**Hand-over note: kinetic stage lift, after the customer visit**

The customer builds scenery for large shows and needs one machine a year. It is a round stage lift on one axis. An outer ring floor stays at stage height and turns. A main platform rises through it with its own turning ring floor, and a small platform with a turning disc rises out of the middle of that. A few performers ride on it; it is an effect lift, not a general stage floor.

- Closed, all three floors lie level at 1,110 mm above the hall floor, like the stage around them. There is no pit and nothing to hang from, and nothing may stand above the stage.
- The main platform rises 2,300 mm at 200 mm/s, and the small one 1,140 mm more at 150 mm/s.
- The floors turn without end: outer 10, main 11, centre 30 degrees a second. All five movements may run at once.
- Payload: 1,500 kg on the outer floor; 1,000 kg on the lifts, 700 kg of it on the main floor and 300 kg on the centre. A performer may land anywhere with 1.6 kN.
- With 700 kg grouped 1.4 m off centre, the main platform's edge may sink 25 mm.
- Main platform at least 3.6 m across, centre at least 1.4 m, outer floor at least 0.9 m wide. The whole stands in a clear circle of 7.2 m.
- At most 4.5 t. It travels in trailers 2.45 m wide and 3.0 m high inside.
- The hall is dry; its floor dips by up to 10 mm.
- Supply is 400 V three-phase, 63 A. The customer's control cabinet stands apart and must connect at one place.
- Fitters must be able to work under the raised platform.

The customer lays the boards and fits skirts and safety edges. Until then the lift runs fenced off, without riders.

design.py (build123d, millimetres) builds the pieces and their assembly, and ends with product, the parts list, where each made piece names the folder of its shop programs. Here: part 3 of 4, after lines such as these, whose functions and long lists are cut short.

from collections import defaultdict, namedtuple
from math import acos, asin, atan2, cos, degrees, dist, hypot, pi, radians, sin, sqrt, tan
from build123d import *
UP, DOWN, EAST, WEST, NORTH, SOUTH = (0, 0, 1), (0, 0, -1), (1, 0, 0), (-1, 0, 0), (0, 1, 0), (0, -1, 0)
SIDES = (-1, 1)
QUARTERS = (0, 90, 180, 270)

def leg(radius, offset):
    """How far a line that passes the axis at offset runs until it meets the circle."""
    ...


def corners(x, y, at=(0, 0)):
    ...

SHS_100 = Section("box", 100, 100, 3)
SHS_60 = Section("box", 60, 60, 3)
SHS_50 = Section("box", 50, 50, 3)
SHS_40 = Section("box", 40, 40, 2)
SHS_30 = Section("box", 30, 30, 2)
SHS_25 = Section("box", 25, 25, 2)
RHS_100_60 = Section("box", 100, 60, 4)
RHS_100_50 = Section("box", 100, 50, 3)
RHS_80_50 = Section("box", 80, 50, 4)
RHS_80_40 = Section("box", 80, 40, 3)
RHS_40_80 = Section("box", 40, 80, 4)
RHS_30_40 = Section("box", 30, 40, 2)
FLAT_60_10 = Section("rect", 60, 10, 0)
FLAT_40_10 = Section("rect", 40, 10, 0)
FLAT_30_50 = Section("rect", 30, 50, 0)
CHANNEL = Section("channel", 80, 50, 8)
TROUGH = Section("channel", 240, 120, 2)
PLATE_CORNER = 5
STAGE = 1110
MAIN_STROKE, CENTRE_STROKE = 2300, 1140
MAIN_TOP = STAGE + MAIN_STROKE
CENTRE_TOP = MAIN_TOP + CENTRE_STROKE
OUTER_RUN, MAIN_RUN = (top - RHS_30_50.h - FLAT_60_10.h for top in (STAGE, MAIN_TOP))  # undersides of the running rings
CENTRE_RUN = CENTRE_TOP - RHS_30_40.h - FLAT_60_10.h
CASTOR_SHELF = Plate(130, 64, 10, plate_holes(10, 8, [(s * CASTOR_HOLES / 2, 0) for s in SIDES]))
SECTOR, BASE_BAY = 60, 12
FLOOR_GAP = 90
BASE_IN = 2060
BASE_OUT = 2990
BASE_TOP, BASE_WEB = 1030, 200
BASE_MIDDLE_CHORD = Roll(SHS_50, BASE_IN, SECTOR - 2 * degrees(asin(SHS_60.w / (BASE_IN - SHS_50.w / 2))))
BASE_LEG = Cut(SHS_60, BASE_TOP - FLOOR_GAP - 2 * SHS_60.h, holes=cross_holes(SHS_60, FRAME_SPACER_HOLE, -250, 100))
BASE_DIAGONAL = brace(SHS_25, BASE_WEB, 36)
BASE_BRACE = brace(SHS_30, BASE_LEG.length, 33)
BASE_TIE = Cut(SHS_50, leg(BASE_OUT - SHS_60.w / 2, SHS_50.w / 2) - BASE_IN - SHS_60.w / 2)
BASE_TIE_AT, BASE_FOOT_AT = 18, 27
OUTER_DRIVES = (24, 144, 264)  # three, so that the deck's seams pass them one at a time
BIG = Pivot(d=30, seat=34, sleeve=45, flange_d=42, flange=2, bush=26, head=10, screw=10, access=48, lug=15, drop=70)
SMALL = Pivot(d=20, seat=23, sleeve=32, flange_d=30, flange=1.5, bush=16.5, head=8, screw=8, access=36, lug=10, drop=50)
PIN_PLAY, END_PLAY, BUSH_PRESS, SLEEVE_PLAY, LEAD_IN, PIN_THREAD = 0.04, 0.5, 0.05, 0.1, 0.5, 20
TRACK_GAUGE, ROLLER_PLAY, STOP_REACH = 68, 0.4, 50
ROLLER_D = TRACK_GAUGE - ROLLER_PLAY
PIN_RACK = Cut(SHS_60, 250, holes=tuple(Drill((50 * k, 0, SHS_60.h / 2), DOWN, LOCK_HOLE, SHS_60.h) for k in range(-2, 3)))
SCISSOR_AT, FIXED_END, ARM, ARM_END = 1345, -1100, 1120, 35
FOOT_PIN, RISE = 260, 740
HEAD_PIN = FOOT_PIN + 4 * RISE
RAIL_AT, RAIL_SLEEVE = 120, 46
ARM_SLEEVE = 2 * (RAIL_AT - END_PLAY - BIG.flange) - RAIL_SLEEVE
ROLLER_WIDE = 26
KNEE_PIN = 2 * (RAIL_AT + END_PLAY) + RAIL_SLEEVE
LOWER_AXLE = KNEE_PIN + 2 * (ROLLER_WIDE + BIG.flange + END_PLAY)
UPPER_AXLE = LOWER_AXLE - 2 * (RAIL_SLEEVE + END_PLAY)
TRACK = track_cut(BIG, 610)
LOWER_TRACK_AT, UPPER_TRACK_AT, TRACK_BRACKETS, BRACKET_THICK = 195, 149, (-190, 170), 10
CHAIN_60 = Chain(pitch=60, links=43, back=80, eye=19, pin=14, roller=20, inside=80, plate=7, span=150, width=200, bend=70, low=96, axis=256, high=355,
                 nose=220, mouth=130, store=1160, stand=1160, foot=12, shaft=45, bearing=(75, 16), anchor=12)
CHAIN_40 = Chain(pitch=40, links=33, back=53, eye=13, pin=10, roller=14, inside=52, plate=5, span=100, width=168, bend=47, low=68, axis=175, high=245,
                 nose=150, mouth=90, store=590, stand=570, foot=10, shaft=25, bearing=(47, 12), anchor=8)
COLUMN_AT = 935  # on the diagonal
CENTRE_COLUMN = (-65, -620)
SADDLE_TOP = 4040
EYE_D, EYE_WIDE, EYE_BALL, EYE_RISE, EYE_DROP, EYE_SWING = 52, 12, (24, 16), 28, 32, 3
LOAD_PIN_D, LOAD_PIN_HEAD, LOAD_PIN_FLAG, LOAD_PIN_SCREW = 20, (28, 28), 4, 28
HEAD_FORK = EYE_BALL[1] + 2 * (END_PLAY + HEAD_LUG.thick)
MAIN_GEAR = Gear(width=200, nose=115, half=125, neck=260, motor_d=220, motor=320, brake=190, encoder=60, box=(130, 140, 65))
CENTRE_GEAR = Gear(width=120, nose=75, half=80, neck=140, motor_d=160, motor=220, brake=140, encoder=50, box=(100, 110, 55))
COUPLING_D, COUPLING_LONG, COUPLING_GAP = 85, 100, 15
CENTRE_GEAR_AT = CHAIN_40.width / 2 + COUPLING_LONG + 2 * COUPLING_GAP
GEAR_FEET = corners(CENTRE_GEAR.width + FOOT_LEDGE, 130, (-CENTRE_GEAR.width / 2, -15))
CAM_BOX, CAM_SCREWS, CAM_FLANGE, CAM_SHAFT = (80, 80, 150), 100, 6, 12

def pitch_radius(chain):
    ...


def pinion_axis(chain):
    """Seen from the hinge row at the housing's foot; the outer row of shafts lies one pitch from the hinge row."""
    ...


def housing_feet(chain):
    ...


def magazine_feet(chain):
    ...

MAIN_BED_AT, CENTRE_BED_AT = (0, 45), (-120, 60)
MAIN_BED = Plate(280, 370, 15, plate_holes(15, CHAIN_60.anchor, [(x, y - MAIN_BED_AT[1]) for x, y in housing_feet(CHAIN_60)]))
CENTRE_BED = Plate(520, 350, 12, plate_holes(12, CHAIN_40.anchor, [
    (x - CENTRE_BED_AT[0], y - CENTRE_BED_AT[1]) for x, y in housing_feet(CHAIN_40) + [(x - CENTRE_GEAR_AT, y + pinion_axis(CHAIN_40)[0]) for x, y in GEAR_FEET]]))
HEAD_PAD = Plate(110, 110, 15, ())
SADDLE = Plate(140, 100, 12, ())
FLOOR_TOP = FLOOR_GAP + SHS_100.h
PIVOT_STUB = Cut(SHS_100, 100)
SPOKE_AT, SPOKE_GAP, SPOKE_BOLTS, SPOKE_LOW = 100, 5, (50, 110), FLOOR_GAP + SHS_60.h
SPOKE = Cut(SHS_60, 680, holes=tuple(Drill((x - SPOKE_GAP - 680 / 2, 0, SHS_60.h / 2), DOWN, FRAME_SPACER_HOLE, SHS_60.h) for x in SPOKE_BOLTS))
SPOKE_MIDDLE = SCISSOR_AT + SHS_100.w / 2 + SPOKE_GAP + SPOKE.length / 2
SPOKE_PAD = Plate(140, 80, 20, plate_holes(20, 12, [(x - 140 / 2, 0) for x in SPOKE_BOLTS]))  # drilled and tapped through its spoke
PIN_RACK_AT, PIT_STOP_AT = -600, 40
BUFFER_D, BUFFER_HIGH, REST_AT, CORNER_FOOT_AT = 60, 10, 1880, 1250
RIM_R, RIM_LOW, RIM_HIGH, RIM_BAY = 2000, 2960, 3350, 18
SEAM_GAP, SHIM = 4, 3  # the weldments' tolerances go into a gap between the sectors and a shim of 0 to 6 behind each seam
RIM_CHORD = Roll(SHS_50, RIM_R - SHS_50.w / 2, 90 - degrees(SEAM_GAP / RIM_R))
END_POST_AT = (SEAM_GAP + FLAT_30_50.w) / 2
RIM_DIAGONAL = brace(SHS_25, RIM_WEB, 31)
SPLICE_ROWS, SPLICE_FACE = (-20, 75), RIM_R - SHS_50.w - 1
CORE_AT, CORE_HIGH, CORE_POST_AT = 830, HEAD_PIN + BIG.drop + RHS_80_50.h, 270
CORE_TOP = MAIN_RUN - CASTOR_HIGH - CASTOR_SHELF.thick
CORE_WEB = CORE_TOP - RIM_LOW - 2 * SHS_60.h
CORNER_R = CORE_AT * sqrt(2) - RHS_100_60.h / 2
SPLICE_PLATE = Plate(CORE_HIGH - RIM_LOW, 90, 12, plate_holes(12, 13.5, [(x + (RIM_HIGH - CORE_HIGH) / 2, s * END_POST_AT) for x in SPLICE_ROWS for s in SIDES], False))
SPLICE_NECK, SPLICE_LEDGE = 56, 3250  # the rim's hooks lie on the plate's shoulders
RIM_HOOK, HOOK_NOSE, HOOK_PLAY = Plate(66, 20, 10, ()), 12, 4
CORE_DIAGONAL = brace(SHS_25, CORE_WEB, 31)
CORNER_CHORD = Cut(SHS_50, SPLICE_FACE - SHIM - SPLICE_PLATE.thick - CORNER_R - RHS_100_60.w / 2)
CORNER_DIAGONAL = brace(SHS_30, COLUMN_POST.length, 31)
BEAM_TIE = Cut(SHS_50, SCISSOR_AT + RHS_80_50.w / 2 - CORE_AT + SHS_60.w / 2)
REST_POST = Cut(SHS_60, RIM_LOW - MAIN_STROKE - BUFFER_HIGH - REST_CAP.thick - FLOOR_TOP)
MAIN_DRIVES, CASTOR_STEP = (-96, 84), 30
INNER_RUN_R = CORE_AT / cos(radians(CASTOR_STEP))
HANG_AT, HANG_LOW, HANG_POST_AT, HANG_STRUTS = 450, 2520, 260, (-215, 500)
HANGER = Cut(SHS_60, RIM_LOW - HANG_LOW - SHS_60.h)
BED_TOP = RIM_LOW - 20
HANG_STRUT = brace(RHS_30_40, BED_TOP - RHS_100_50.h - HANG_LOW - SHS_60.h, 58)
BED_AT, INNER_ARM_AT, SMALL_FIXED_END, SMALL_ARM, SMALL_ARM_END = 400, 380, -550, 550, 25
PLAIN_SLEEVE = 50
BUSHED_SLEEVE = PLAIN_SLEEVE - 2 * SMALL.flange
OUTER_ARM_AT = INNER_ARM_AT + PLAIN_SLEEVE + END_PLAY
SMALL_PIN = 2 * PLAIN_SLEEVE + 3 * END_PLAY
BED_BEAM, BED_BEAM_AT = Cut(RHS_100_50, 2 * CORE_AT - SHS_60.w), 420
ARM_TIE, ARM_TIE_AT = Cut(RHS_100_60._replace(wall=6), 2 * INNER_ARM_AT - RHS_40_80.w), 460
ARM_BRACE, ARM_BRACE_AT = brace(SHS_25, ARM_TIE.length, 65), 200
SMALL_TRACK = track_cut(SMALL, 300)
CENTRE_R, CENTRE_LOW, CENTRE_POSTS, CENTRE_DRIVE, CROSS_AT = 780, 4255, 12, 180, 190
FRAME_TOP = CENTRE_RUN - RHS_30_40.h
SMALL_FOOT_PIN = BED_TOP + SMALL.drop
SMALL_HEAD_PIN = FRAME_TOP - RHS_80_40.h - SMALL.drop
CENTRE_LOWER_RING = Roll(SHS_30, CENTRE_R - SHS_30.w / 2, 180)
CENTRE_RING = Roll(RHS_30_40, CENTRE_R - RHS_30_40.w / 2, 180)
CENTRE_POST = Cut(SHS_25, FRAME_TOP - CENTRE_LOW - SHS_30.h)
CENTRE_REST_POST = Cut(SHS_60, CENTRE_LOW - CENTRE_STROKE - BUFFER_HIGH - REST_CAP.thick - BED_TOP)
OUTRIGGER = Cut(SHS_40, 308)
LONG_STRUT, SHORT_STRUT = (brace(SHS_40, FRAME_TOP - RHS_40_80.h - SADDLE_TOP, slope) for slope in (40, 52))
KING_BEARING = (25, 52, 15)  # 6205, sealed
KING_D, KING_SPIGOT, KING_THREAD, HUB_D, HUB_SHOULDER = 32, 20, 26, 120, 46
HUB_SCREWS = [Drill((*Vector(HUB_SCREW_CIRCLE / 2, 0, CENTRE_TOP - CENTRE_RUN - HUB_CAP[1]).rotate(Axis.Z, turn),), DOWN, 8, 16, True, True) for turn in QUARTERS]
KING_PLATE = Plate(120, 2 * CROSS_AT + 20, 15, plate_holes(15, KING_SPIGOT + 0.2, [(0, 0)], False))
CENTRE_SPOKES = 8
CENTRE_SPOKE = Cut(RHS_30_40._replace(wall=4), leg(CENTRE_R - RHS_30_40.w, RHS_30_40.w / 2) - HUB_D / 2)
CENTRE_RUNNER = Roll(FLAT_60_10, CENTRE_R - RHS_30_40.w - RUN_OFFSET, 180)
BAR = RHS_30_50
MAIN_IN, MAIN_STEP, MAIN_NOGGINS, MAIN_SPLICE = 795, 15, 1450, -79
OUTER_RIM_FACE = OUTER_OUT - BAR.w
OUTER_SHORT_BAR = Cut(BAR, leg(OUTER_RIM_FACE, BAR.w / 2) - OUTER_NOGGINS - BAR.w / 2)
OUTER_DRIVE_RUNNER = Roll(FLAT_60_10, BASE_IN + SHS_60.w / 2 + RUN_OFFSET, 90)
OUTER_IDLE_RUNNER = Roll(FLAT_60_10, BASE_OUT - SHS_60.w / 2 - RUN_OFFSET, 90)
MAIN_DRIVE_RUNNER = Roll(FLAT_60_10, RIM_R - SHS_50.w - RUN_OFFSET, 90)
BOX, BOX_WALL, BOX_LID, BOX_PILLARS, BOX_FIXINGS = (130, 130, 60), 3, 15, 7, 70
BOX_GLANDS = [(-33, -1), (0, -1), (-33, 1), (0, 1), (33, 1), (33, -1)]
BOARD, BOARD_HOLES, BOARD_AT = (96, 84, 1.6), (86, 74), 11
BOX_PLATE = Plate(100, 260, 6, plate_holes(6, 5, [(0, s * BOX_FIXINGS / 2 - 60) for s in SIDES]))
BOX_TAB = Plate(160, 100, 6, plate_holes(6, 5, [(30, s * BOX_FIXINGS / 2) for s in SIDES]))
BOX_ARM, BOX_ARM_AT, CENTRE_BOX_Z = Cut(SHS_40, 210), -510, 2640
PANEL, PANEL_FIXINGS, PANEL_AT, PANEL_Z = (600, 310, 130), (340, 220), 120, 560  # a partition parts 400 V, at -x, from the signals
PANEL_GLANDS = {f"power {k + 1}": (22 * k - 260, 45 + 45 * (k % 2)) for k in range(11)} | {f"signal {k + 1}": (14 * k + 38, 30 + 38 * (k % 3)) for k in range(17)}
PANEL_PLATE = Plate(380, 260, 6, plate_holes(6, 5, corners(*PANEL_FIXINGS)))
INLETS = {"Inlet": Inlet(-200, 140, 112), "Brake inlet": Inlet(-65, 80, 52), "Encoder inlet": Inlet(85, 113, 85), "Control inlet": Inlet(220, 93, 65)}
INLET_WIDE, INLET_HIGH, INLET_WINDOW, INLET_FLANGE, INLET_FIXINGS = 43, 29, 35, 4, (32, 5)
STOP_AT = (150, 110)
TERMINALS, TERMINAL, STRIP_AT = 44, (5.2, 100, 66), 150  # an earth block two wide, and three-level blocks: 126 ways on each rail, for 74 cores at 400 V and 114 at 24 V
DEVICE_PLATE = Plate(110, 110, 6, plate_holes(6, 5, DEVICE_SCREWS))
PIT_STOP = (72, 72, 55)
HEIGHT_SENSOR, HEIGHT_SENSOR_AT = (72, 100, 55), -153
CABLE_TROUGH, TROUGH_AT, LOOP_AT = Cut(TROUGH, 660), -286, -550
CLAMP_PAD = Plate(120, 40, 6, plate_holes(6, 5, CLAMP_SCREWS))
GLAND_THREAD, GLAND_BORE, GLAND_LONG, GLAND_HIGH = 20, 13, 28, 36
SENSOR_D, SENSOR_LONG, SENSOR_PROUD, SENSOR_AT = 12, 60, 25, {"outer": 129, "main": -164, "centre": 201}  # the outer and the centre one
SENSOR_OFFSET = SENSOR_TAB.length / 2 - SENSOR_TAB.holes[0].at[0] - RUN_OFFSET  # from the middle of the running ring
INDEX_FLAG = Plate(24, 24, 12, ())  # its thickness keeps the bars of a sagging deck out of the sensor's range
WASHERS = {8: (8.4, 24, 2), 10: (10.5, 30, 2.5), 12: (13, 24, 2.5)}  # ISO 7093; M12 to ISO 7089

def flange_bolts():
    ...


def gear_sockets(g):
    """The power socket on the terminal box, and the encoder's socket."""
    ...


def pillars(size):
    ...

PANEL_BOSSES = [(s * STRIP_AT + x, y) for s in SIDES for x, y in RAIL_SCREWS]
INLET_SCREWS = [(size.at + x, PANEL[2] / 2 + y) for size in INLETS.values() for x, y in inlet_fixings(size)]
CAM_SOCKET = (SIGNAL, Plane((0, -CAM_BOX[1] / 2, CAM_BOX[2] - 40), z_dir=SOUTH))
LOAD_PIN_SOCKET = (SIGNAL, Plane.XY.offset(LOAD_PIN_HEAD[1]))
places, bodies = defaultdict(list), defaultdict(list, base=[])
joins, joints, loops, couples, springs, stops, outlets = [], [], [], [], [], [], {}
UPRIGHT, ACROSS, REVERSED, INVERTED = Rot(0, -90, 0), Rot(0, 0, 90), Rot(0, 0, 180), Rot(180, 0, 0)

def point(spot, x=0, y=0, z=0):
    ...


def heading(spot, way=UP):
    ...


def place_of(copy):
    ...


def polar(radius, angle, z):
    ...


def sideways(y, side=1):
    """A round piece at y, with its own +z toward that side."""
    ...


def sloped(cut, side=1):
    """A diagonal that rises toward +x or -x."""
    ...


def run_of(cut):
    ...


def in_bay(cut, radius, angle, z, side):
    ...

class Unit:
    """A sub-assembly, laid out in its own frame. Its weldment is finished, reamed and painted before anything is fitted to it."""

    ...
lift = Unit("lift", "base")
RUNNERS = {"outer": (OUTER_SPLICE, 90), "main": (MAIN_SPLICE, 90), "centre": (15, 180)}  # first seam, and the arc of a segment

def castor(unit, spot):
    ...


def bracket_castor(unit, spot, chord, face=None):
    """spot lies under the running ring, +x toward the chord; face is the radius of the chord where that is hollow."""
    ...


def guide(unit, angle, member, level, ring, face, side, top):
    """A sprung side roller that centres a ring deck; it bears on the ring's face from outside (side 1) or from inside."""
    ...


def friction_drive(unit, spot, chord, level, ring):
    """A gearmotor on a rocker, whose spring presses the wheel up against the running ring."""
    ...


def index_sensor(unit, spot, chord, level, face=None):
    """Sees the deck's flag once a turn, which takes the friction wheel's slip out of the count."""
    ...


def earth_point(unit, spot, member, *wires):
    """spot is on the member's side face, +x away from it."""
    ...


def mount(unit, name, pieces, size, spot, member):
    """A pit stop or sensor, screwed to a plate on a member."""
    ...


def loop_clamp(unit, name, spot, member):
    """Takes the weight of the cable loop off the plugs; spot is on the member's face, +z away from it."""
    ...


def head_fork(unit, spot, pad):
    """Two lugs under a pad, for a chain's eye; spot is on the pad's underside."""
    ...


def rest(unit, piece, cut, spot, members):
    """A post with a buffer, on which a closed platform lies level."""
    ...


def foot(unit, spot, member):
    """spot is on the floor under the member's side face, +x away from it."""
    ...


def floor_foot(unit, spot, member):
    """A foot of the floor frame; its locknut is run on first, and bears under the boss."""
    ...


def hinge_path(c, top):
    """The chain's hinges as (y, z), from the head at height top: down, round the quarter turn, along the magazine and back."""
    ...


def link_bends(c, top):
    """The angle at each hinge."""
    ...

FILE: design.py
class Column(Unit):
    """A push-chain unit with its cam switch, from the hinge row at the housing's foot; the gearmotor goes on at -x."""

    def __init__(self, name, size, c, parent, frame, carries, pad):
        super().__init__(name, parent.body, frame * Pos(0, -c.pitch / 2, 0))
        self.chain, self.size, self.carries, self.top, self.steps = c, size, carries, pad - EYE_DROP - EYE_RISE - frame.position.Z, parent.steps
        self.eye = Pos(0, c.pitch / 2, self.top + EYE_RISE)
        self.axle, self.turning = Pos(0, *pinion_axis(c)), name + " pinion"
        self.phase = Rot(-degrees((self.top - c.pitch / 2 - c.axis) % c.pitch / pitch_radius(c)), 0, 0)
        self.pinion = self.copy(f"{size} pinion", self.axle * self.phase, self.turning)
        bearings = [self.copy(f"{size} pinion bearing", self.axle * Rot(0, 90 * s, 0) * Pos(0, 0, c.span / 2 + 2)) for s in SIDES]
        self.step([self.copy(f"{size} chain housing", Pos()), self.copy(f"{size} magazine", Pos()), self.pinion, *bearings], travel=500)
        anchors = housing_feet(c) + [(x, y - c.stand) for x, y in magazine_feet(c)]
        self.fit("Screw M12x25" if c is CHAIN_60 else "Screw M8x20", *[Pos(x, y, c.foot) for x, y in anchors], travel=40)
        self.hinge(self.turning, self.body, self.axle, EAST)

    def cam_switch(self):
        face = self.axle * Pos(self.chain.width / 2, 0, 0)
        cam = face * Plane.YZ.location
        self.step([self.copy("Cam switch", cam), self.copy("Cam switch shaft", face * self.phase * Plane.YZ.location, self.turning)], EAST, 30)
        self.fit("Screw M6x16", *[cam * Pos(s * CAM_SCREWS / 2, 0, CAM_FLANGE) for s in SIDES], travel=30)
        self.plug(f"{self.name} limits", cam, CAM_SOCKET)

    def gearmotor(self, g, x):
        spot = self.axle * Pos(x, 0, 0)
        self.motor = [self.copy(f"{self.size} gearmotor", spot), self.copy(f"{self.size} gear output", spot * self.phase, self.turning)]
        self.step(self.motor, WEST, g.width / 2 + 10)
        for lead, port in zip(("motor", "encoder"), gear_sockets(g)):
            self.plug(f"{self.name} {lead}", spot, port)
        return spot

    def thread(self):
        """The chain is run out of its magazine, up to the platform."""
        c, on, lean, links = self.chain, f"{self.name} head", 0, []
        head = self.copy(f"{self.size} chain head", Pos(0, 0, self.top), on)
        self.hinge(on, self.carries, self.eye, EAST, range=[-EYE_SWING, EYE_SWING])
        for k, ((y, z), bend) in enumerate(zip(hinge_path(c, self.top)[1:], link_bends(c, self.top))):
            lean, body = lean + bend, f"{self.name} link {k + 1}"
            links.append(self.copy(f"{self.size} link", Pos(0, y, z) * Rot(lean, 0, 0), body))
            self.hinge(body, on, Pos(0, y, z), EAST, range=[round(-55 - bend, 3), round(-bend, 3)], limp=True)
            on = body
        self.steps.extend({"put": [link], "in_place": "threaded"} for link in [*reversed(links), head])
        engaged = links[int((self.top - c.axis) // c.pitch) - 1]
        couples.append({"follows": self.turning, "drive": f"{self.size.lower()} lift", "ratio": -degrees(1 / pitch_radius(c)), "between": [self.pinion, engaged], "unit": True})

    def pin_head(self, side):
        self.steps, seat = lift.steps, self.eye * Plane((side * HEAD_FORK / 2, 0, 0), x_dir=NORTH, z_dir=(side, 0, 0)).location
        self.fit("Load pin", seat, body=self.carries, travel=HEAD_FORK + 10)
        self.fit("Screw M6x16", seat * Pos(LOAD_PIN_SCREW, 0, LOAD_PIN_FLAG), body=self.carries, travel=40)
        self.plug(f"{self.name} load", seat, LOAD_PIN_SOCKET, self.carries)

    def pose(self, drop):
        now, drawn = link_bends(self.chain, self.top + drop), link_bends(self.chain, self.top)
        return {f"{self.name} link {k + 1}": round(a - b, 3) for k, (a, b) in enumerate(zip(now, drawn))}


def junction_box(unit, name, spot, spare):
    """The spare entry is kept for the platform's safety edge."""
    unit.fit("Junction box", spot)
    unit.fit("Screw M5x10", *[spot * Pos(0, s * BOX_FIXINGS / 2, BOX_WALL) for s in SIDES])
    unit.fit("Signal board", spot * Pos(0, 0, BOARD_AT))
    unit.fit("Screw M3x8", *[spot * Pos(x, y, BOARD_AT + BOARD[2]) for x, y in corners(*BOARD_HOLES)])
    for k, (x, side) in enumerate(BOX_GLANDS):
        gland = spot * Pos(x, 0, GLAND_HIGH) * sideways(side * BOX[1] / 2, side)
        unit.fit("Blanking plug" if k + 1 == spare else "Gland", gland, travel=30)
        outlets[f"{name} {k + 1}"] = (unit.body, unit.frame * gland)
    unit.fit("Junction box lid", spot * Pos(0, 0, BOX[2]))
    unit.fit("Screw M4x20", *[spot * Pos(x, y, BOX[2] + BOX_LID - 5) for x, y in pillars(BOX)])


def connector_box(unit, spot):
    unit.fit("Connector box", spot)
    unit.fit("Screw M5x10", *[spot * Pos(x, y, BOX_WALL) for x, y in corners(*PANEL_FIXINGS)])
    unit.fit("Terminal strip", *[spot * Pos(s * STRIP_AT, 0, BOARD_AT) for s in SIDES])
    unit.fit("Screw M4x10", *[spot * Pos(x, y, BOARD_AT + 2) for x, y in PANEL_BOSSES])
    unit.fit("Screen gland", *[spot * Pos(x, 0, z) * sideways(-PANEL[1] / 2, -1) for x, z in PANEL_GLANDS.values()], travel=30)
    for piece, size in INLETS.items():
        unit.fit(piece, spot * Pos(size.at, 0, PANEL[2] / 2) * sideways(PANEL[1] / 2), travel=40)
    unit.fit("Screw M4x12", *[spot * Pos(x, 0, z) * sideways(PANEL[1] / 2 + INLET_FLANGE) for x, z in INLET_SCREWS], travel=40)
    face = spot * Pos(0, 0, PANEL[2] + BOX_LID)
    unit.fit("Connector box lid", spot * Pos(0, 0, PANEL[2]))
    unit.fit("Screw M4x20", *[face * Pos(x, y, -5) for x, y in pillars(PANEL)])
    unit.fit("Stop button", face * Pos(*STOP_AT))


def base_sector(angle):
    unit, half, tube = Unit(f"base sector {angle}", "base", Rot(0, 0, angle)), SECTOR / 2, SHS_60.w
    low, high, middle, web = FLOOR_GAP + tube / 2, BASE_TOP - tube / 2, (FLOOR_GAP + BASE_TOP) / 2, BASE_TOP - tube - BASE_WEB / 2
    rings = (("Base inner chord", BASE_IN), ("Base outer chord", BASE_OUT))
    lower = [unit.put(piece, polar(0, -half, low)) for piece, _ in rings[:1]]
    ties = [unit.put("Base tie", polar(BASE_IN + (tube + BASE_TIE.length) / 2, s * BASE_TIE_AT, low), weld=lower) for s in SIDES]
    lower.append(unit.put("Base outer chord", polar(0, -half, low), weld=ties))
    inner, outer = ([unit.put("Base leg", polar(r, s * half, middle) * Pos(0, -s * tube / 2) * UPRIGHT, weld=[chord]) for s in SIDES] for (_, r), chord in zip(rings, lower))
    for member in inner + outer:
        unit.spacers("Frame spacer", member, BASE_LEG)
    outer.append(unit.put("Base stanchion", polar(BASE_OUT, 0, middle) * UPRIGHT, weld=lower[1:]))
    outer += [unit.put("Base brace", in_bay(BASE_BRACE, BASE_OUT, s * half / 2, middle, -s), weld=lower[1:]) for s in SIDES]
    belt = unit.put("Base middle chord", polar(0, -BASE_MIDDLE_CHORD.angle / 2, web - (BASE_WEB + SHS_50.h) / 2), weld=inner, travel=300)
    for s in SIDES:
        inner += [unit.put("Base post", polar(BASE_IN, s * bay * BASE_BAY, web) * UPRIGHT, weld=[belt]) for bay in (0.5, 1.5)]
        inner += [unit.put("Base diagonal", in_bay(BASE_DIAGONAL, BASE_IN, s * bay * BASE_BAY, web, s), weld=[belt]) for bay in (1, 1.95)]
    upper = [unit.put(piece, polar(0, -half, high), weld=members) for (piece, _), members in zip(rings, (inner, outer))]
    for s in SIDES:
        unit.put("Base tie", polar(BASE_IN + (tube + BASE_TIE.length) / 2, s * BASE_TIE_AT, high), weld=upper)
        bracket_castor(unit, polar(OUTER_IDLE_RUNNER.radius, s * CASTOR_STEP / 2, OUTER_RUN), upper[1], BASE_OUT - tube / 2)
        bracket_castor(unit, polar(OUTER_DRIVE_RUNNER.radius, s * CASTOR_STEP / 2, OUTER_RUN) * REVERSED, upper[0])
    for at in OUTER_DRIVES:
        if abs(at - angle) < half:
            friction_drive(unit, polar(OUTER_DRIVE_RUNNER.radius, at - angle, OUTER_RUN) * REVERSED, upper[0], "outer", "Outer drive runner")
    guide(unit, 0, outer[2], "outer", "Outer deck rim", OUTER_RIM_FACE, -1, STAGE)
    for (_, r), chord in zip(rings, lower):
        for s in SIDES:
            foot(unit, polar(r + tube / 2, s * BASE_FOOT_AT, 0), chord)
    if angle == PANEL_AT:
        plate = Pos(BASE_OUT + tube / 2, 0, PANEL_Z) * Plane.YZ.location
        unit.fit("Panel plate", plate, weld=outer[2:3])
        connector_box(unit, plate * Pos(0, 0, PANEL_PLATE.thick))
        earth_point(unit, polar(BASE_OUT + tube / 2, -BASE_BAY, low), lower[1], None, "base earth")
        index_sensor(unit, polar(OUTER_DRIVE_RUNNER.radius, SENSOR_AT["outer"] - angle, OUTER_RUN) * REVERSED, upper[0], "outer")
    if angle % 180 == 0 or angle % 180 == 2 * SECTOR:
        spoke = unit.put("Spoke", Rot(0, 0, -(angle % 90)) * Pos(SPOKE_MIDDLE, SPOKE_AT, SPOKE_LOW + SHS_60.h / 2), heading(Rot(0, 0, -(angle % 90)), WEST), lower[:1])
        unit.spacers("Frame spacer", spoke, SPOKE)
    return unit


def base_ring():
    """Each sector is levelled on its four feet, and bolted to its neighbour and, where it has a spoke, to the floor frame before the next one comes."""
    for angle in range(0, 360, SECTOR):
        standing = len(places["Spoke"])
        lift.take(base_sector(angle), travel=1800)
        for seat in [spoke * Pos(hole.at) for spoke in places["Spoke"][standing:] for hole in SPOKE.holes]:
            lift.fit("Washer M12", seat, travel=20)
            lift.fit("Bolt M12x80", seat * Pos(0, 0, WASHERS[12][2]))
        for seam in [angle - SECTOR / 2] * (angle > 0) + [angle + SECTOR / 2] * (angle + SECTOR == 360):
            for spot in [polar(r, seam, (FLOOR_GAP + BASE_TOP) / 2 + hole.at[0]) for r in (BASE_IN, BASE_OUT) for hole in BASE_LEG.holes]:
                for s in SIDES:
                    lift.fit("Washer M12", spot * sideways(s * SHS_60.w, s), travel=20)
                lift.bolt("Fitted bolt M12x145", "Nut M12", spot, 2 * (SHS_60.w + WASHERS[12][2]))


RUN = leg(ARM, RISE)
SMALL_RISE = (SMALL_HEAD_PIN - SMALL_FOOT_PIN) / 4
SMALL_RUN = leg(SMALL_ARM, SMALL_RISE)
# Over the top of its stroke a lift trips its final limit, then stalls against the track stops with its chains still in mesh
MAIN_OVERRUN, CENTRE_OVERRUN = (4 * (leg(arm, run - (STOP_REACH - ROLLER_D / 2) / 2) - rise) for arm, run, rise in ((ARM, RUN, RISE), (SMALL_ARM, SMALL_RUN, SMALL_RISE)))
# Each scissor's frame has x from its pinned end toward its rolling end; the pinned ends meet at the two columns. The number is its outer side.
SCISSORS = {"front": (Pos(0, -SCISSOR_AT), -1), "right": (Pos(SCISSOR_AT, 0) * Rot(0, 0, -90), 1),
            "rear": (Pos(0, SCISSOR_AT) * REVERSED, -1), "left": (Pos(-SCISSOR_AT, 0) * ACROSS, 1)}


def swing(arm, rise, travel, times):
    """The range of a scissor's hinge over the two ends of its lift's travel."""
    return sorted(times * degrees(asin(rise / arm) - asin((rise + end / 4) / arm)) for end in travel)


def stopped_track(unit, piece, cut, spot, up, seats):
    rail = unit.put(piece, spot, (0, 0, up), seats, travel=100)
    unit.put("Track stop", spot * Pos(-(cut.length + FLAT_40_10.h) / 2, 0, CHANNEL.h / 2) * Plane.YZ.location, (0, 0, up), [rail], travel=100)


def tracks(unit, frame, z, beam, bracket, back, up):
    middle = frame * Pos(FIXED_END + 2 * RUN - TRACK.holes[0].at[0], 0, z)
    for s in SIDES:
        spots = [middle * Plane((x, 0, 0), x_dir=(0, s, 0), z_dir=(s * up, 0, 0)).location * Pos(0, 0, -BRACKET_THICK / 2) for x in TRACK_BRACKETS]
        brackets = [unit.put(bracket, spot, (0, 0, up), [beam]) for spot in spots]
        stopped_track(unit, "Track", TRACK, middle * sideways(s * back, -s), up, brackets)


def eye(unit, pivot, spot, offsets, seat, sleeve_name, length, up):
    """Lugs on a beam, with a sleeve welded through them."""
    lugs = [unit.put("Pivot lug" if pivot is BIG else "Small lug", spot * Pos(0, y) * Rot(90 * up, 0, 0) * Pos(0, 0, -pivot.lug / 2), (0, 0, up), [seat], travel=100) for y in offsets]
    return unit.fit(sleeve_name, spot * sideways(-length / 2), weld=lugs, travel=length)


def bushes(unit, piece, spot, length, seat, sides=SIDES):
    for s in sides:
        unit.fit(piece, spot * sideways(s * length / 2, s), press=seat, travel=30)


def floor_frame():
    unit, z, half = Unit("floor frame", "base"), FLOOR_GAP + SHS_100.h / 2, SHS_100.w / 2
    beams = []
    for turn in QUARTERS:
        beams.append(unit.put("Floor beam", Rot(0, 0, turn + 180) * Pos(0, SCISSOR_AT, z), weld=beams[-1:] + beams[:1] * (turn == QUARTERS[-1])))
        unit.put("Spoke pad", Rot(0, 0, turn - 90) * Pos(SCISSOR_AT + half + SPOKE_PAD.length / 2, SPOKE_AT, SPOKE_LOW - SPOKE_PAD.thick), weld=beams[-1:])
        for s in SIDES:
            floor_foot(unit, Rot(0, 0, turn - 90) * Pos(SCISSOR_AT + half, s * CORNER_FOOT_AT), beams[-1])
    for k, ((frame, _), beam) in enumerate(zip(SCISSORS.values(), beams)):
        tracks(unit, frame, FOOT_PIN, beam, "Lower track bracket", LOWER_TRACK_AT, 1)
        for s in SIDES:
            stub = unit.put("Pivot stub", frame * Pos(FIXED_END, s * (half + PIVOT_STUB.length / 2), z) * ACROSS, weld=[beam])
            eye(unit, BIG, frame * Pos(FIXED_END, s * RAIL_AT, FOOT_PIN), [0], stub, "Rail sleeve", RAIL_SLEEVE, 1)
        rest(unit, "Rest post", REST_POST, polar(REST_AT, 90 * k - 135, FLOOR_TOP), [beam, beams[k - 1]])
    for turn in (0, 180):
        spot = Rot(0, 0, turn) * Pos(COLUMN_AT, COLUMN_AT - CHAIN_60.pitch / 2)
        beam = unit.put("Drive beam", Rot(0, 0, turn) * Pos(COLUMN_AT, 0, z) * ACROSS, DOWN, beams[::2])
        for side in (0, 180):
            floor_foot(unit, spot * Pos(0, -CHAIN_60.nose) * polar(half, side, 0), beam)
        unit.put("Main bed", spot * Pos(*MAIN_BED_AT, FLOOR_TOP), weld=[beam])
        unit.put("Main magazine pad", spot * Pos(0, -CHAIN_60.stand, FLOOR_TOP), weld=[beam])
        side = Rot(0, 0, turn) * Pos(COLUMN_AT - half, 0, z)
        rack = unit.put("Pin rack", side * Pos(-SHS_60.w / 2, PIN_RACK_AT) * ACROSS, weld=[beam])
        joins.extend([unit.fit("Locking pin", place_of(rack) * Pos(hole.at)), rack, "rests"] for hole in PIN_RACK.holes)
        arm = unit.put("Box arm", side * Pos(-BOX_ARM.length / 2, PIT_STOP_AT), weld=[beam])
        plate = side * Pos(DEVICE_PLATE.width / 2 - BOX_ARM.length, PIT_STOP_AT, SHS_40.h / 2) * ACROSS
        mount(unit, f"{'left' if turn else 'right'} pit stop", ("Pit stop", "Pit stop knob"), PIT_STOP, plate, arm)
    for name, (frame, out) in SCISSORS.items():  # the foot pins draw outward, clear of the columns
        middle = frame * Pos(FIXED_END + RUN, 0, FOOT_PIN + RISE) * Rot(0, -degrees(asin(RISE / ARM)), 0)
        unit.take(arm_unit(f"{name} lower arm", middle, "Scissor arm", ARM, "Arm sleeve", ARM_SLEEVE, "Bush"))
        pinned(BIG, "Knee pin", frame * Pos(FIXED_END, 0, FOOT_PIN), KNEE_PIN, out, "base", unit)
    return unit


def main_column(name, turn):
    column = Column(name, "Main", CHAIN_60, lift, Rot(0, 0, turn) * Pos(COLUMN_AT, COLUMN_AT, FLOOR_TOP + MAIN_BED.thick), "platform", RIM_LOW - HEAD_PAD.thick)
    spot = column.gearmotor(MAIN_GEAR, -CHAIN_60.width / 2)
    column.fit("Screw M10x220", *[spot * Pos(-MAIN_GEAR.width, y, z) * UPRIGHT for y, z in flange_bolts()], travel=240)
    column.cam_switch()
    column.thread()
    return column


def pinned(pivot, piece, spot, length, side, body, unit=lift, cap_way=None):
    """A headed pin, put in from one side, with its cap and screw on the other."""
    cap, screw = ("Pin cap", "Countersunk M10x25") if pivot is BIG else ("Small pin cap", "Countersunk M8x20")
    unit.fit(piece, spot * sideways(side * length / 2, side), body=body, travel=length + 30)
    unit.fit(cap, spot * sideways(-side * length / 2, -side), body=body, travel=30)
    if cap_way:
        unit.detour(after=cap_way)
    unit.fit(screw, spot * sideways(-side * (length / 2 + pivot.head), -side), body=body, travel=45)


def close_loop(first, second, spot, rolling=False):
    loop = {"between": [first, second], "at": point(spot), "axis": heading(spot, NORTH)}
    loops.append(loop | {"type": "slot", "along": heading(spot, EAST)} if rolling else loop)


def arm_unit(name, frame, piece, reach, sleeve_name, length, bush_name):
    unit = Unit(name, name, frame)
    tube = unit.put(piece, Pos())
    seats = [unit.fit(sleeve_name, Pos(x, 0) * sideways(-length / 2), weld=[tube], travel=length) for x in (-reach, 0, reach)]
    for x, seat in zip((-reach, 0, reach), seats):
        bushes(unit, bush_name, Pos(x, 0), length, seat)
    return unit


def ladder_unit(name, frame, piece, reach, spread, sleeve_name, length, rungs):
    unit = Unit(name, name, frame)
    rails = [unit.put(piece, Pos(0, -spread))]
    between = [unit.put(rung, spot, NORTH, rails) for rung, spot in rungs]
    rails.append(unit.put(piece, Pos(0, spread), NORTH, between))
    for s, rail in zip(SIDES, rails):
        for x in (-reach, 0, reach):
            unit.fit(sleeve_name, Pos(x, 0) * sideways(s * (spread - length / 2), s), weld=[rail], travel=length)
    return unit


def roller(piece, bush_name, spot, wide, body, sides, mouth, up):
    """It is put into the open side of its track, which looks toward mouth, and rolled up to its axle."""
    unit = Unit(f"{piece.lower()} {len(places[piece]) + 1}", body, spot)
    bushes(unit, bush_name, Pos(), wide, unit.put(piece, sideways(-wide / 2)), sides)
    lift.take(unit, heading(spot, (0, mouth, 0)), 35)
    lift.detour(before=heading(spot, (110, 0, 0)), after=[0, 0, 200 * up])


def main_scissor(name, frame, out):
    slope, motion = degrees(asin(RISE / ARM)), (ARM, RISE, (-MAIN_STROKE, MAIN_OVERRUN))
    lower_arm, lower_ladder, upper_ladder, upper_arm = (f"{name} {link}" for link in ("lower arm", "lower ladder", "upper ladder", "upper arm"))
    rungs = [("Rung", Pos(s * ARM / 2, 0) * ACROSS) for s in SIDES]

    def node(i, j):
        return frame * Pos(FIXED_END + i * RUN, 0, FOOT_PIN + j * RISE)

    along = heading(frame * Rot(0, -slope, 0), EAST)
    lift.take(ladder_unit(lower_ladder, node(1, 1) * Rot(0, slope, 0), "Ladder rail", ARM, RAIL_AT, "Rail sleeve", RAIL_SLEEVE, rungs), along, ARM)
    lift.detour(before=[0, 0, 450])
    pinned(BIG, "Knee pin", node(1, 1), KNEE_PIN, -out, lower_ladder)
    for s in SIDES:
        roller("Track roller", "Bush", node(2, 0) * Pos(0, s * ((LOWER_AXLE - ROLLER_WIDE) / 2 - END_PLAY)), ROLLER_WIDE, lower_ladder, [-s], -s, 1)
    pinned(BIG, "Lower axle", node(2, 0), LOWER_AXLE, out, lower_ladder)
    lift.take(ladder_unit(upper_ladder, node(1, 3) * Rot(0, slope, 0), "Ladder rail", ARM, RAIL_AT, "Rail sleeve", RAIL_SLEEVE, rungs), along)
    pinned(BIG, "Knee pin", node(2, 2), KNEE_PIN, out, upper_ladder)
    lift.take(arm_unit(upper_arm, node(1, 3) * Rot(0, -slope, 0), "Scissor arm", ARM, "Arm sleeve", ARM_SLEEVE, "Bush"), along, 1.2 * ARM)
    pinned(BIG, "Knee pin", node(0, 2), KNEE_PIN, out, lower_ladder)
    pinned(BIG, "Knee pin", node(1, 3), KNEE_PIN, out, upper_ladder)
    lift.hinge(lower_arm, "base", node(0, 0), NORTH, range=swing(*motion, 1))
    lift.hinge(lower_ladder, lower_arm, node(1, 1), NORTH, range=swing(*motion, -2))
    lift.hinge(upper_ladder, lower_arm, node(2, 2), NORTH, range=swing(*motion, -2))
    lift.hinge(upper_arm, lower_ladder, node(0, 2), NORTH, range=swing(*motion, 2))
    close_loop("base", lower_ladder, node(2, 0), rolling=True)
    close_loop(upper_ladder, upper_arm, node(1, 3))


def hang_platform(name, frame, out):
    fixed, rolling = (frame * Pos(FIXED_END + i * RUN, 0, HEAD_PIN) for i in (0, 2))
    pinned(BIG, "Knee pin", fixed, KNEE_PIN, out, f"{name} upper ladder")
    for s in SIDES:
        roller("Track roller", "Bush", rolling * Pos(0, s * ((UPPER_AXLE - ROLLER_WIDE) / 2 - END_PLAY)), ROLLER_WIDE, f"{name} upper arm", [-s], -s, -1)
    pinned(BIG, "Upper axle", rolling, UPPER_AXLE, out, f"{name} upper arm")
    close_loop("platform", f"{name} upper ladder", fixed)
    close_loop("platform", f"{name} upper arm", rolling, rolling=True)


def small_bearings(unit, beam, side, z, up):
    """The lug and the track for one side of the centre scissor: on the bed beam (up), or under the centre platform."""
    lug_at, roller_at = (INNER_ARM_AT, OUTER_ARM_AT)[::up]
    spot = ACROSS * Pos(SMALL_FIXED_END, -side * lug_at, z)
    seat = eye(unit, SMALL, spot, [0], beam, *(("Plain sleeve", PLAIN_SLEEVE) if up > 0 else ("Bushed sleeve", BUSHED_SLEEVE)), up)
    back = roller_at + up * (PLAIN_SLEEVE / 2 + SMALL.head + CHANNEL.wall + 3)
    middle = ACROSS * Pos(SMALL_FIXED_END + 2 * SMALL_RUN - SMALL_TRACK.holes[0].at[0], 0, z)
    under = Pos(0, -side * (back - up * (CHANNEL.h - FLAT_40_10.w / 2)), up * (FLAT_40_10.h / 2 - SMALL.drop))
    packer = unit.put("Track packer", middle * under, (0, 0, up), [beam])
    stopped_track(unit, "Small track", SMALL_TRACK, middle * sideways(-side * back, side * up), up, [packer])
    if up < 0:
        bushes(unit, "Small bush", spot, BUSHED_SLEEVE, seat)


def platform_core():
    unit, tube = Unit("platform core", "platform"), SHS_60.w
    low, web, floor = RIM_LOW + tube / 2, RIM_LOW + tube + CORE_WEB / 2, HANG_LOW + tube / 2
    posts = [unit.put("Corner post", polar(CORNER_R, -135, (RIM_LOW + CORE_HIGH) / 2) * ACROSS * UPRIGHT)]
    lower, upper, girders = [], [], []
    for turn in QUARTERS:  # front, right, rear, left
        side = Rot(0, 0, turn + 180) * Pos(0, CORE_AT)
        lower.append(unit.put("Core chord", side * Pos(0, 0, low), weld=posts[-1:] + posts[:1] * (turn == QUARTERS[-1]), travel=400))
        if turn != QUARTERS[-1]:
            posts.append(unit.put("Corner post", polar(CORNER_R, turn - 45, (RIM_LOW + CORE_HIGH) / 2) * ACROSS * UPRIGHT, weld=lower[-1:]))
    for k, turn in enumerate(QUARTERS):
        side = Rot(0, 0, turn + 180) * Pos(0, CORE_AT)
        members = [unit.put("Core post", side * Pos(s * CORE_POST_AT, 0, web) * UPRIGHT, weld=[lower[k]]) for s in SIDES]
        members += [unit.put("Core diagonal", side * Pos(s * 2 * CORE_POST_AT, 0, web) * sloped(CORE_DIAGONAL, s), weld=[lower[k]]) for s in SIDES]
        upper.append(unit.put("Core chord", side * Pos(0, 0, CORE_TOP - tube / 2), weld=[*members, posts[k], posts[(k + 1) % 4]]))
        truss, reach = Rot(0, 0, turn - 135), CORNER_R + (RHS_100_60.w + CORNER_CHORD.length) / 2
        chord = unit.put("Corner chord", truss * Pos(reach, 0, RIM_LOW + SHS_50.h / 2), DOWN, [posts[k]])
        middle = truss * Pos(0, 0, (RIM_LOW + CORE_HIGH) / 2)
        members = [unit.put("Column post", middle * Pos(COLUMN_AT * sqrt(2), 0) * UPRIGHT, weld=[chord]),
                   unit.put("Corner diagonal", middle * Pos(reach + SHS_60.w, 0) * sloped(CORNER_DIAGONAL, -1), weld=[chord])]
        girders.append(unit.put("Corner chord", truss * Pos(reach, 0, CORE_HIGH - SHS_50.h / 2), weld=[*members, posts[k]]))
        unit.put("Splice plate", middle * Pos(SPLICE_FACE - SHIM, 0) * UPRIGHT, heading(truss, EAST), [chord, girders[-1]])
        if turn % 180 == 0:
            pad = Rot(0, 0, turn + 180) * Pos(COLUMN_AT, COLUMN_AT, RIM_LOW - HEAD_PAD.thick)
            head_fork(unit, pad, unit.put("Head pad", pad, DOWN, [chord]))
    for k, (frame, _) in enumerate(SCISSORS.values()):
        side = Rot(0, 0, 90 * k + 180)
        ties = [unit.put("Beam tie", side * Pos(s * CORE_POST_AT, CORE_AT + (BEAM_TIE.length - tube) / 2, CORE_TOP + SHS_50.h / 2) * ACROSS, weld=[upper[k]]) for s in SIDES]
        beam = unit.put("Scissor beam", side * Pos(0, SCISSOR_AT, CORE_HIGH - RHS_80_50.h / 2), weld=[*ties, girders[k], girders[(k + 1) % 4]])
        tracks(unit, frame, HEAD_PIN, beam, "Upper track bracket", UPPER_TRACK_AT, -1)
        pivot = frame * Pos(FIXED_END, 0, HEAD_PIN)
        seat = eye(unit, BIG, pivot * Rot(0, 0, 180 * (k % 2 == 0)), [s * RHS_80_50.w / 3 for s in SIDES], beam, "Arm sleeve", ARM_SLEEVE, -1)
        bushes(unit, "Bush", pivot, ARM_SLEEVE, seat)
        for s in SIDES:
            shelf = polar(INNER_RUN_R, 90 * k - 90 + s * CASTOR_STEP, CORE_TOP) * ACROSS
            unit.put("Castor shelf", shelf, weld=[upper[k]])
            castor(unit, shelf * Pos(0, 0, CASTOR_SHELF.thick))
        guide(unit, 90 * k - 90, upper[k], "main", "Main deck hoop", MAIN_IN + BAR.w, 1, MAIN_TOP)
    rails, hung, strut = [], RIM_LOW - HANGER.length / 2, (BED_TOP - RHS_100_50.h + HANG_LOW + tube) / 2
    for s in SIDES:
        members = [unit.put("Hanger", Pos(s * HANG_AT, t * CORE_AT, hung) * UPRIGHT, DOWN, [lower[1 + t]]) for t in SIDES]
        bed = unit.put("Bed beam", Pos(s * BED_BEAM_AT, 0, BED_TOP - RHS_100_50.h / 2) * ACROSS, DOWN, members)
        small_bearings(unit, bed, s, SMALL_FOOT_PIN, 1)
        for t in SIDES:
            rest(unit, "Centre rest post", CENTRE_REST_POST, Pos(s * BED_BEAM_AT, t * leg(CENTRE_LOWER_RING.radius, BED_BEAM_AT), BED_TOP), [bed])
        members += [unit.put("Hang strut", Pos(s * (HANG_AT - RHS_30_40.w / 2), s * y, strut) * ACROSS * sloped(HANG_STRUT, s), DOWN, [bed]) for y in HANG_STRUTS]
        rails.append(unit.put("Hang rail", Pos(s * HANG_AT, 0, floor) * ACROSS, DOWN, members))
        if s > 0:
            tab = Pos(HANG_AT + tube / 2, (BOX_TAB.length - tube) / 2 - CORE_AT, CENTRE_BOX_Z) * Plane.YZ.location
            unit.fit("Box tab", tab, weld=members[:1])
    beams = []
    for s in SIDES:
        post = unit.put("Hanger", Pos(s * HANG_POST_AT, s * CORE_AT, hung) * UPRIGHT, DOWN, [lower[1 + s]])
        beams.append(unit.put("Hang beam", Pos(0, s * CORE_AT, floor), DOWN, [post, *rails]))
    seat = Pos(*CENTRE_COLUMN, HANG_LOW + tube) * REVERSED
    hinge_row = seat * Pos(0, -CHAIN_40.pitch / 2)
    beams += [unit.put("Hang beam", Pos(0, point(hinge_row, y=y)[1], floor), DOWN, rails) for y in (-CHAIN_40.mouth + 10, -CHAIN_40.stand)]
    unit.put("Centre bed", hinge_row * Pos(*CENTRE_BED_AT), weld=beams[::2], travel=100)
    unit.put("Centre magazine pad", hinge_row * Pos(0, -CHAIN_40.stand), weld=beams[3:])
    column = Column("centre column", "Centre", CHAIN_40, unit, seat * Pos(0, 0, CENTRE_BED.thick), "centre platform", SADDLE_TOP - SADDLE.thick)
    column.put("Coupling", column.axle * Pos(-(CHAIN_40.width + COUPLING_LONG) / 2 - COUPLING_GAP, 0) * column.phase, WEST, body=column.turning, travel=70)
    spot = column.gearmotor(CENTRE_GEAR, -CENTRE_GEAR_AT)
    column.fit("Screw M8x20", *[spot * Pos(x, y, CHAIN_40.foot - CHAIN_40.axis) for x, y in GEAR_FEET], travel=40)
    column.cam_switch()
    column.thread()
    junction_box(unit, "centre box", tab * Pos(BOX_TAB.holes[0].at[0], 0, BOX_TAB.thick), 6)
    earth_point(unit, Pos(-HANG_AT - tube / 2, CROSS_AT, floor) * REVERSED, rails[0], "platform earth", "onward earth")
    trough = unit.put("Cable trough", Pos(-HANG_AT - tube / 2, TROUGH_AT, HANG_LOW + CABLE_TROUGH.length / 2) * UPRIGHT, WEST, rails[:1], travel=100)
    loop_clamp(unit, "lower clamp", Pos(LOOP_AT, TROUGH_AT, HANG_LOW + CABLE_TROUGH.length - CLAMP_PAD.width / 2) * sideways(TROUGH.wall - TROUGH.w / 2), trough)
    arm = unit.put("Box arm", Pos(BOX_ARM_AT, -CORE_AT - (tube + BOX_ARM.length) / 2, low) * ACROSS, DOWN, lower[:1])
    plate = Pos(BOX_ARM_AT, -CORE_AT - tube / 2 - BOX_ARM.length, low + (SHS_50.h - BOX_PLATE.width) / 2) * Plane.XZ.location
    unit.fit("Box plate", plate, weld=[arm])
    junction_box(unit, "deck box", plate * Pos(0, BOX_PLATE.holes[0].at[1] + BOX_FIXINGS / 2, BOX_PLATE.thick), 2)
    return unit, column

def rim_sector(turn):
    unit, r, web = Unit(f"rim sector {turn}", "platform", Rot(0, 0, turn)), RIM_CHORD.radius, (RIM_LOW + RIM_HIGH) / 2
    lower = [unit.put("Rim chord", polar(0, -RIM_CHORD.angle / 2, RIM_LOW + SHS_50.h / 2))]
    members = []
    for s in SIDES:
        members.append(unit.put("Rim end post", polar(SPLICE_FACE + FLAT_30_50.h / 2, s * 45, web) * Pos(0, -s * END_POST_AT) * UPRIGHT, weld=lower))
        hook = polar(SPLICE_FACE - SHIM - SPLICE_PLATE.thick - HOOK_PLAY - HOOK_NOSE, s * 45, SPLICE_LEDGE) * Pos(0, -s * (END_POST_AT + (FLAT_30_50.w + RIM_HOOK.thick) / 2))
        unit.put("Rim hook", hook * sideways(RIM_HOOK.thick / 2, -1), weld=members[-1:])
        members += [unit.put("Rim post", polar(r + 5, s * bay * RIM_BAY, web) * UPRIGHT, weld=lower) for bay in (0.5, 1.5)]
        members += [unit.put("Rim diagonal", in_bay(RIM_DIAGONAL, r + 3, s * bay * RIM_BAY, web, s), weld=lower) for bay in (1, 2)]
    upper = unit.put("Rim chord", polar(0, -RIM_CHORD.angle / 2, RIM_HIGH - SHS_50.h / 2), weld=members)
    for at in (-CASTOR_STEP, 0, CASTOR_STEP):
        bracket_castor(unit, polar(MAIN_DRIVE_RUNNER.radius, at, MAIN_RUN), upper, RIM_R - SHS_50.w)
    for at in MAIN_DRIVES:
        if (at - turn + 45) % 360 < 90:
            friction_drive(unit, polar(MAIN_DRIVE_RUNNER.radius, at - turn, MAIN_RUN), upper, "main", "Main drive runner")
    if (SENSOR_AT["main"] - turn + 45) % 360 < 90:
        index_sensor(unit, polar(MAIN_DRIVE_RUNNER.radius, SENSOR_AT["main"] - turn, MAIN_RUN), upper, "main", RIM_R - SHS_50.w)
        plate = polar(leg(RIM_R - SHS_50.w, DEVICE_PLATE.length / 2), HEIGHT_SENSOR_AT - turn, RIM_LOW + PLATE_CORNER + DEVICE_PLATE.width / 2)
        mount(unit, "height", ("Height sensor",), HEIGHT_SENSOR, plate * Plane((0, 0, 0), x_dir=SOUTH, z_dir=WEST).location, lower[0])
    return unit


def hang_rim():
    """The sectors hang by their hooks until shims and screws are in."""
    for turn in QUARTERS:
        lift.take(rim_sector(turn), heading(Rot(0, 0, turn), EAST))
        lift.detour(before=[0, 0, HOOK_NOSE + 3])
    for turn in QUARTERS:
        shim = polar(SPLICE_FACE, turn + 45, (RIM_LOW + CORE_HIGH) / 2) * UPRIGHT
        lift.put("Splice shim", shim, DOWN, body="platform", travel=SPLICE_PLATE.length)
        for hole in SPLICE_PLATE.holes:
            lift.fit("Screw M12x30", shim * Pos(0, 0, SHIM) * Pos(hole.at), body="platform", travel=50)
            lift.detour(after=heading(shim, (0, 6 * hole.at[1], 0)))


def small_node(i, j, y=0):
    return ACROSS * Pos(SMALL_FIXED_END + i * SMALL_RUN, y, SMALL_FOOT_PIN + j * SMALL_RISE)


def small_pin(i, j, side, body, cap_way=None):
    pinned(SMALL, "Small pin", small_node(i, j, side * (INNER_ARM_AT + OUTER_ARM_AT) / 2), SMALL_PIN, side, body, cap_way=cap_way)


def centre_scissor():
    slope, motion = degrees(asin(SMALL_RISE / SMALL_ARM)), (SMALL_ARM, SMALL_RISE, (-CENTRE_STROKE, CENTRE_OVERRUN))
    ties = [("Arm tie", Pos(s * ARM_TIE_AT, 0) * ACROSS) for s in SIDES]
    ties += [("Arm brace", Pos(s * ARM_BRACE_AT, 0) * Rot(90, 0, 0) * sloped(ARM_BRACE, s)) for s in SIDES]
    for stage, j in (("lower", 1), ("upper", 3)):
        lift.take(ladder_unit(f"{stage} frame", small_node(1, j) * Rot(0, slope, 0), "Centre arm", SMALL_ARM, INNER_ARM_AT, "Plain sleeve", PLAIN_SLEEVE, ties))
        for s, name in zip(SIDES, ("right", "left")):
            arm, y = f"centre {name} {stage} arm", s * OUTER_ARM_AT
            lift.take(arm_unit(arm, small_node(1, j, y) * Rot(0, -slope, 0), "Centre arm", SMALL_ARM, "Bushed sleeve", BUSHED_SLEEVE, "Small bush"))
            small_pin(1, j, s, f"{stage} frame")
            if stage == "lower":
                small_pin(0, 0, s, "platform", cap_way=[0, -130, 0])
                roller("Small roller", "Small bush", small_node(2, 0, y), BUSHED_SLEEVE, "lower frame", SIDES, -s, 1)
                small_pin(2, 0, s, "lower frame")
                lift.hinge(arm, "platform", small_node(0, 0, y), NORTH, range=swing(*motion, 1))
                for frame, spot in (("lower frame", small_node(1, 1, y)), ("upper frame", small_node(2, 2, y))):
                    if s < 0:
                        lift.hinge(frame, arm, spot, NORTH, range=swing(*motion, -2))
                    else:
                        close_loop(frame, arm, spot)
            else:
                small_pin(0, 2, s, "lower frame")
                small_pin(2, 2, s, "upper frame")
                lift.hinge(arm, "lower frame", small_node(0, 2, y), NORTH, range=swing(*motion, 2))
                close_loop("upper frame", arm, small_node(1, 3, y))
    close_loop("platform", "lower frame", small_node(2, 0, OUTER_ARM_AT), rolling=True)


def hang_centre_platform():
    for s, name in zip(SIDES, ("right", "left")):
        arm = f"centre {name} upper arm"
        small_pin(0, 4, s, "upper frame")
        roller("Small roller", "Small bush", small_node(2, 4, s * INNER_ARM_AT), BUSHED_SLEEVE, arm, SIDES, s, -1)
        small_pin(2, 4, s, arm)
        close_loop("centre platform", arm, small_node(2, 4, s * INNER_ARM_AT), rolling=True)
    close_loop("centre platform", "upper frame", small_node(0, 4, OUTER_ARM_AT))


def halves(unit, piece, start, z, members, way=UP):
    """A ring of two rolled halves, each welded to those of the (copy, angle) members that it covers."""
    ring = []
    for turn in (0, 180):
        ring.append(unit.put(piece, polar(0, start + turn, z), way, [name for name, at in members if (at - start - turn) % 360 < 180] + ring))
    return ring


def centre_platform():
    unit, r, seam = Unit("centre platform", "centre platform"), CENTRE_RING.radius, 105
    sides = [unit.put("Side beam", Pos(-BED_AT, 0, FRAME_TOP - RHS_80_40.h / 2) * ACROSS)]
    cross = [unit.put("Cross beam", Pos(0, s * CROSS_AT, FRAME_TOP - SHS_40.h / 2), weld=sides) for s in SIDES]
    sides.append(unit.put("Side beam", Pos(BED_AT, 0, FRAME_TOP - RHS_80_40.h / 2) * ACROSS, weld=cross))
    ends = [unit.put("End beam", Pos(0, -s * CENTRE_COLUMN[1], FRAME_TOP - RHS_40_80.h / 2), weld=sides) for s in SIDES]
    carriers = [(beam, s * at) for s, beam in zip(SIDES, ends) for at in (55, 125)]
    for s, beam in zip(SIDES, sides):
        reach = BED_AT + (RHS_80_40.w + OUTRIGGER.length) / 2
        carriers += [(unit.put("Outrigger", Pos(s * reach, t * CROSS_AT, FRAME_TOP - SHS_40.h / 2), weld=[beam]), 90 - 90 * s) for t in SIDES]
    middle = Pos(*CENTRE_COLUMN, (SADDLE_TOP + FRAME_TOP - RHS_40_80.h) / 2)
    struts = [unit.put(piece, middle * Pos(s * (run_of(cut) / 2 + 32), 0) * sloped(cut, s), DOWN, ends[:1]) for s, piece, cut in ((-1, "Short strut", SHORT_STRUT), (1, "Long strut", LONG_STRUT))]
    saddle = Pos(*CENTRE_COLUMN, SADDLE_TOP - SADDLE.thick) * REVERSED
    head_fork(unit, saddle, unit.put("Saddle", saddle, DOWN, struts))
    plate = unit.put("King plate", Pos(0, 0, FRAME_TOP), weld=cross)
    unit.put("King pin", Pos(0, 0, FRAME_TOP + KING_PLATE.thick), weld=[plate])
    ring = halves(unit, "Centre ring", seam, FRAME_TOP + RHS_30_40.h / 2, carriers)
    angles = [360 // CENTRE_POSTS * k for k in range(CENTRE_POSTS)]
    posts = [(unit.put("Centre post", polar(r, at, FRAME_TOP - CENTRE_POST.length / 2) * UPRIGHT, DOWN, [ring[(at - seam) % 360 // 180]]), at) for at in angles]
    halves(unit, "Centre lower ring", seam, CENTRE_LOW + SHS_30.h / 2, posts, DOWN)
    for s, beam in zip(SIDES, sides):
        small_bearings(unit, beam, s, SMALL_HEAD_PIN, -1)
    for at in angles[1::2]:
        bracket_castor(unit, polar(CENTRE_RUNNER.radius, at, CENTRE_RUN), ring[(at - seam) % 360 // 180], CENTRE_R - RHS_30_40.w)
    friction_drive(unit, polar(CENTRE_RUNNER.radius, CENTRE_DRIVE, CENTRE_RUN), ring[0], "centre", "Centre runner")
    index_sensor(unit, polar(CENTRE_RUNNER.radius, SENSOR_AT["centre"], CENTRE_RUN), ring[0], "centre", CENTRE_R - RHS_30_40.w)
    earth_point(unit, Pos(-BED_AT - RHS_80_40.w / 2, -2 * CROSS_AT, FRAME_TOP - RHS_80_40.h / 2) * REVERSED, sides[0], "centre earth")
    low = Pos(LOOP_AT, -CROSS_AT, FRAME_TOP - SHS_40.h - CENTRE_POST.length)
    post = unit.put("Centre post", low * Pos((SHS_25.w - CLAMP_PAD.length) / 2, 0, CENTRE_POST.length / 2) * UPRIGHT, DOWN, ["Outrigger-1"])
    loop_clamp(unit, "upper clamp", low * Pos(0, 0, CLAMP_PAD.width / 2 + PLATE_CORNER) * sideways(-SHS_25.w / 2, -1), post)
    return unit


def centre_deck():
    unit, z, seam = Unit("centre deck", "centre deck"), CENTRE_TOP - RHS_30_40.h / 2, RUNNERS["centre"][0]
    hub = unit.put("Deck hub", Pos(0, 0, CENTRE_RUN))
    spokes = [(unit.put("Centre spoke", polar((HUB_D + CENTRE_SPOKE.length) / 2, at, z), weld=[hub]), at) for at in range(0, 360, 360 // CENTRE_SPOKES)]
    halves(unit, "Centre ring", seam, z, spokes)
    halves(unit, "Centre runner", seam, CENTRE_RUN + FLAT_60_10.h / 2, spokes, DOWN)
    unit.put("Index flag", polar(CENTRE_RUNNER.radius - SENSOR_OFFSET, 0, CENTRE_TOP - RHS_30_40.h - INDEX_FLAG.thick), DOWN, [spokes[0][0]])
    seat, top = Pos(0, 0, CENTRE_RUN + FLAT_60_10.h), Pos(0, 0, CENTRE_TOP)
    inner, outer = unit.copy("King bearing inner", seat, "centre platform"), unit.copy("King bearing outer", seat)
    unit.step([inner, outer])
    joins.append([outer, hub, "press"])
    lift.take(unit)
    lift.fit("Washer M10", seat * Pos(0, 0, KING_BEARING[2]), body="centre platform")
    lift.fit("Screw M10x25", seat * Pos(0, 0, KING_BEARING[2] + WASHERS[10][2]), body="centre platform")
    lift.fit("Hub cap", top, body="centre deck")
    lift.fit("Countersunk M8x20", *[top * Pos(*hole.at[:2]) for hole in HUB_SCREWS], body="centre deck")


def ring_deck(size, top, inside, splice, step, noggin_r, bar, end_bar, hoop, rim, flag_r):
    z, body = top - BAR.h / 2, f"{size.lower()} deck"
    end_spot = Pos(inside + BAR.w + end_bar.length / 2, 0, z)
    for turn in QUARTERS:
        unit = Unit(f"{body} sector {turn}", body, Rot(0, 0, splice + turn))
        inner = [unit.put(f"{size} deck hoop", Pos(0, 0, top - hoop.section.h / 2))]
        bars = [unit.put(f"{size} end bar", end_spot * Pos(0, BAR.w / 2), weld=inner)]
        bars += [unit.put(f"{size} deck bar", polar(inside + BAR.w + bar.length / 2, at, z), weld=inner) for at in range(step, 90, step)]
        bars.append(unit.put(f"{size} end bar", ACROSS * end_spot * Pos(0, -BAR.w / 2), weld=inner))
        for member in (bars[0], bars[-1]):
            unit.spacers("Deck spacer", member, end_bar)
        short = []
        for k, pair in enumerate(zip(bars, bars[1:])):
            at, end = (k + 0.5) * step, (k == 0) - (k == len(bars) - 2)
            spot = polar(noggin_r, at, z) * Pos(0, end * BAR.w / 4 / cos(radians(step / 2))) * Rot(0, 0, -90)
            noggin = unit.put(f"{size} end noggin" if end else f"{size} noggin", spot, weld=pair)
            if size == "Outer":
                short.append(unit.put("Outer short bar", polar(noggin_r + (BAR.w + OUTER_SHORT_BAR.length) / 2, at, z), weld=[noggin]))
        unit.put(f"{size} deck rim", polar(0, 45 - rim.angle / 2, top - rim.section.h / 2), weld=bars + short)
        for runner in ("drive", "idle"):
            unit.put(f"{size} {runner} runner", Pos(0, 0, top - BAR.h - FLAT_60_10.h / 2), DOWN, bars)
        if turn == 0:
            unit.put("Index flag", polar(flag_r, step, top - BAR.h - INDEX_FLAG.thick), DOWN, bars[1:2])
        lift.take(unit)
        for seam in [turn] * (turn > 0) + [0] * (turn == QUARTERS[-1]):
            for hole in end_bar.holes:
                lift.bolt("Fitted bolt M10x75", "Nut M10", Rot(0, 0, splice + seam) * end_spot * Pos(hole.at[0], 0), 2 * BAR.w, body)


def slide(name, on, moves, z, ends):
    joints.append({"name": name, "type": "slide", "on": on, "moves": moves, "at": [0, 0, z], "axis": UP, "range": list(ends)})
    stops.extend({"joint": name, "at": at, "between": pair} for at, pair in ends.items())
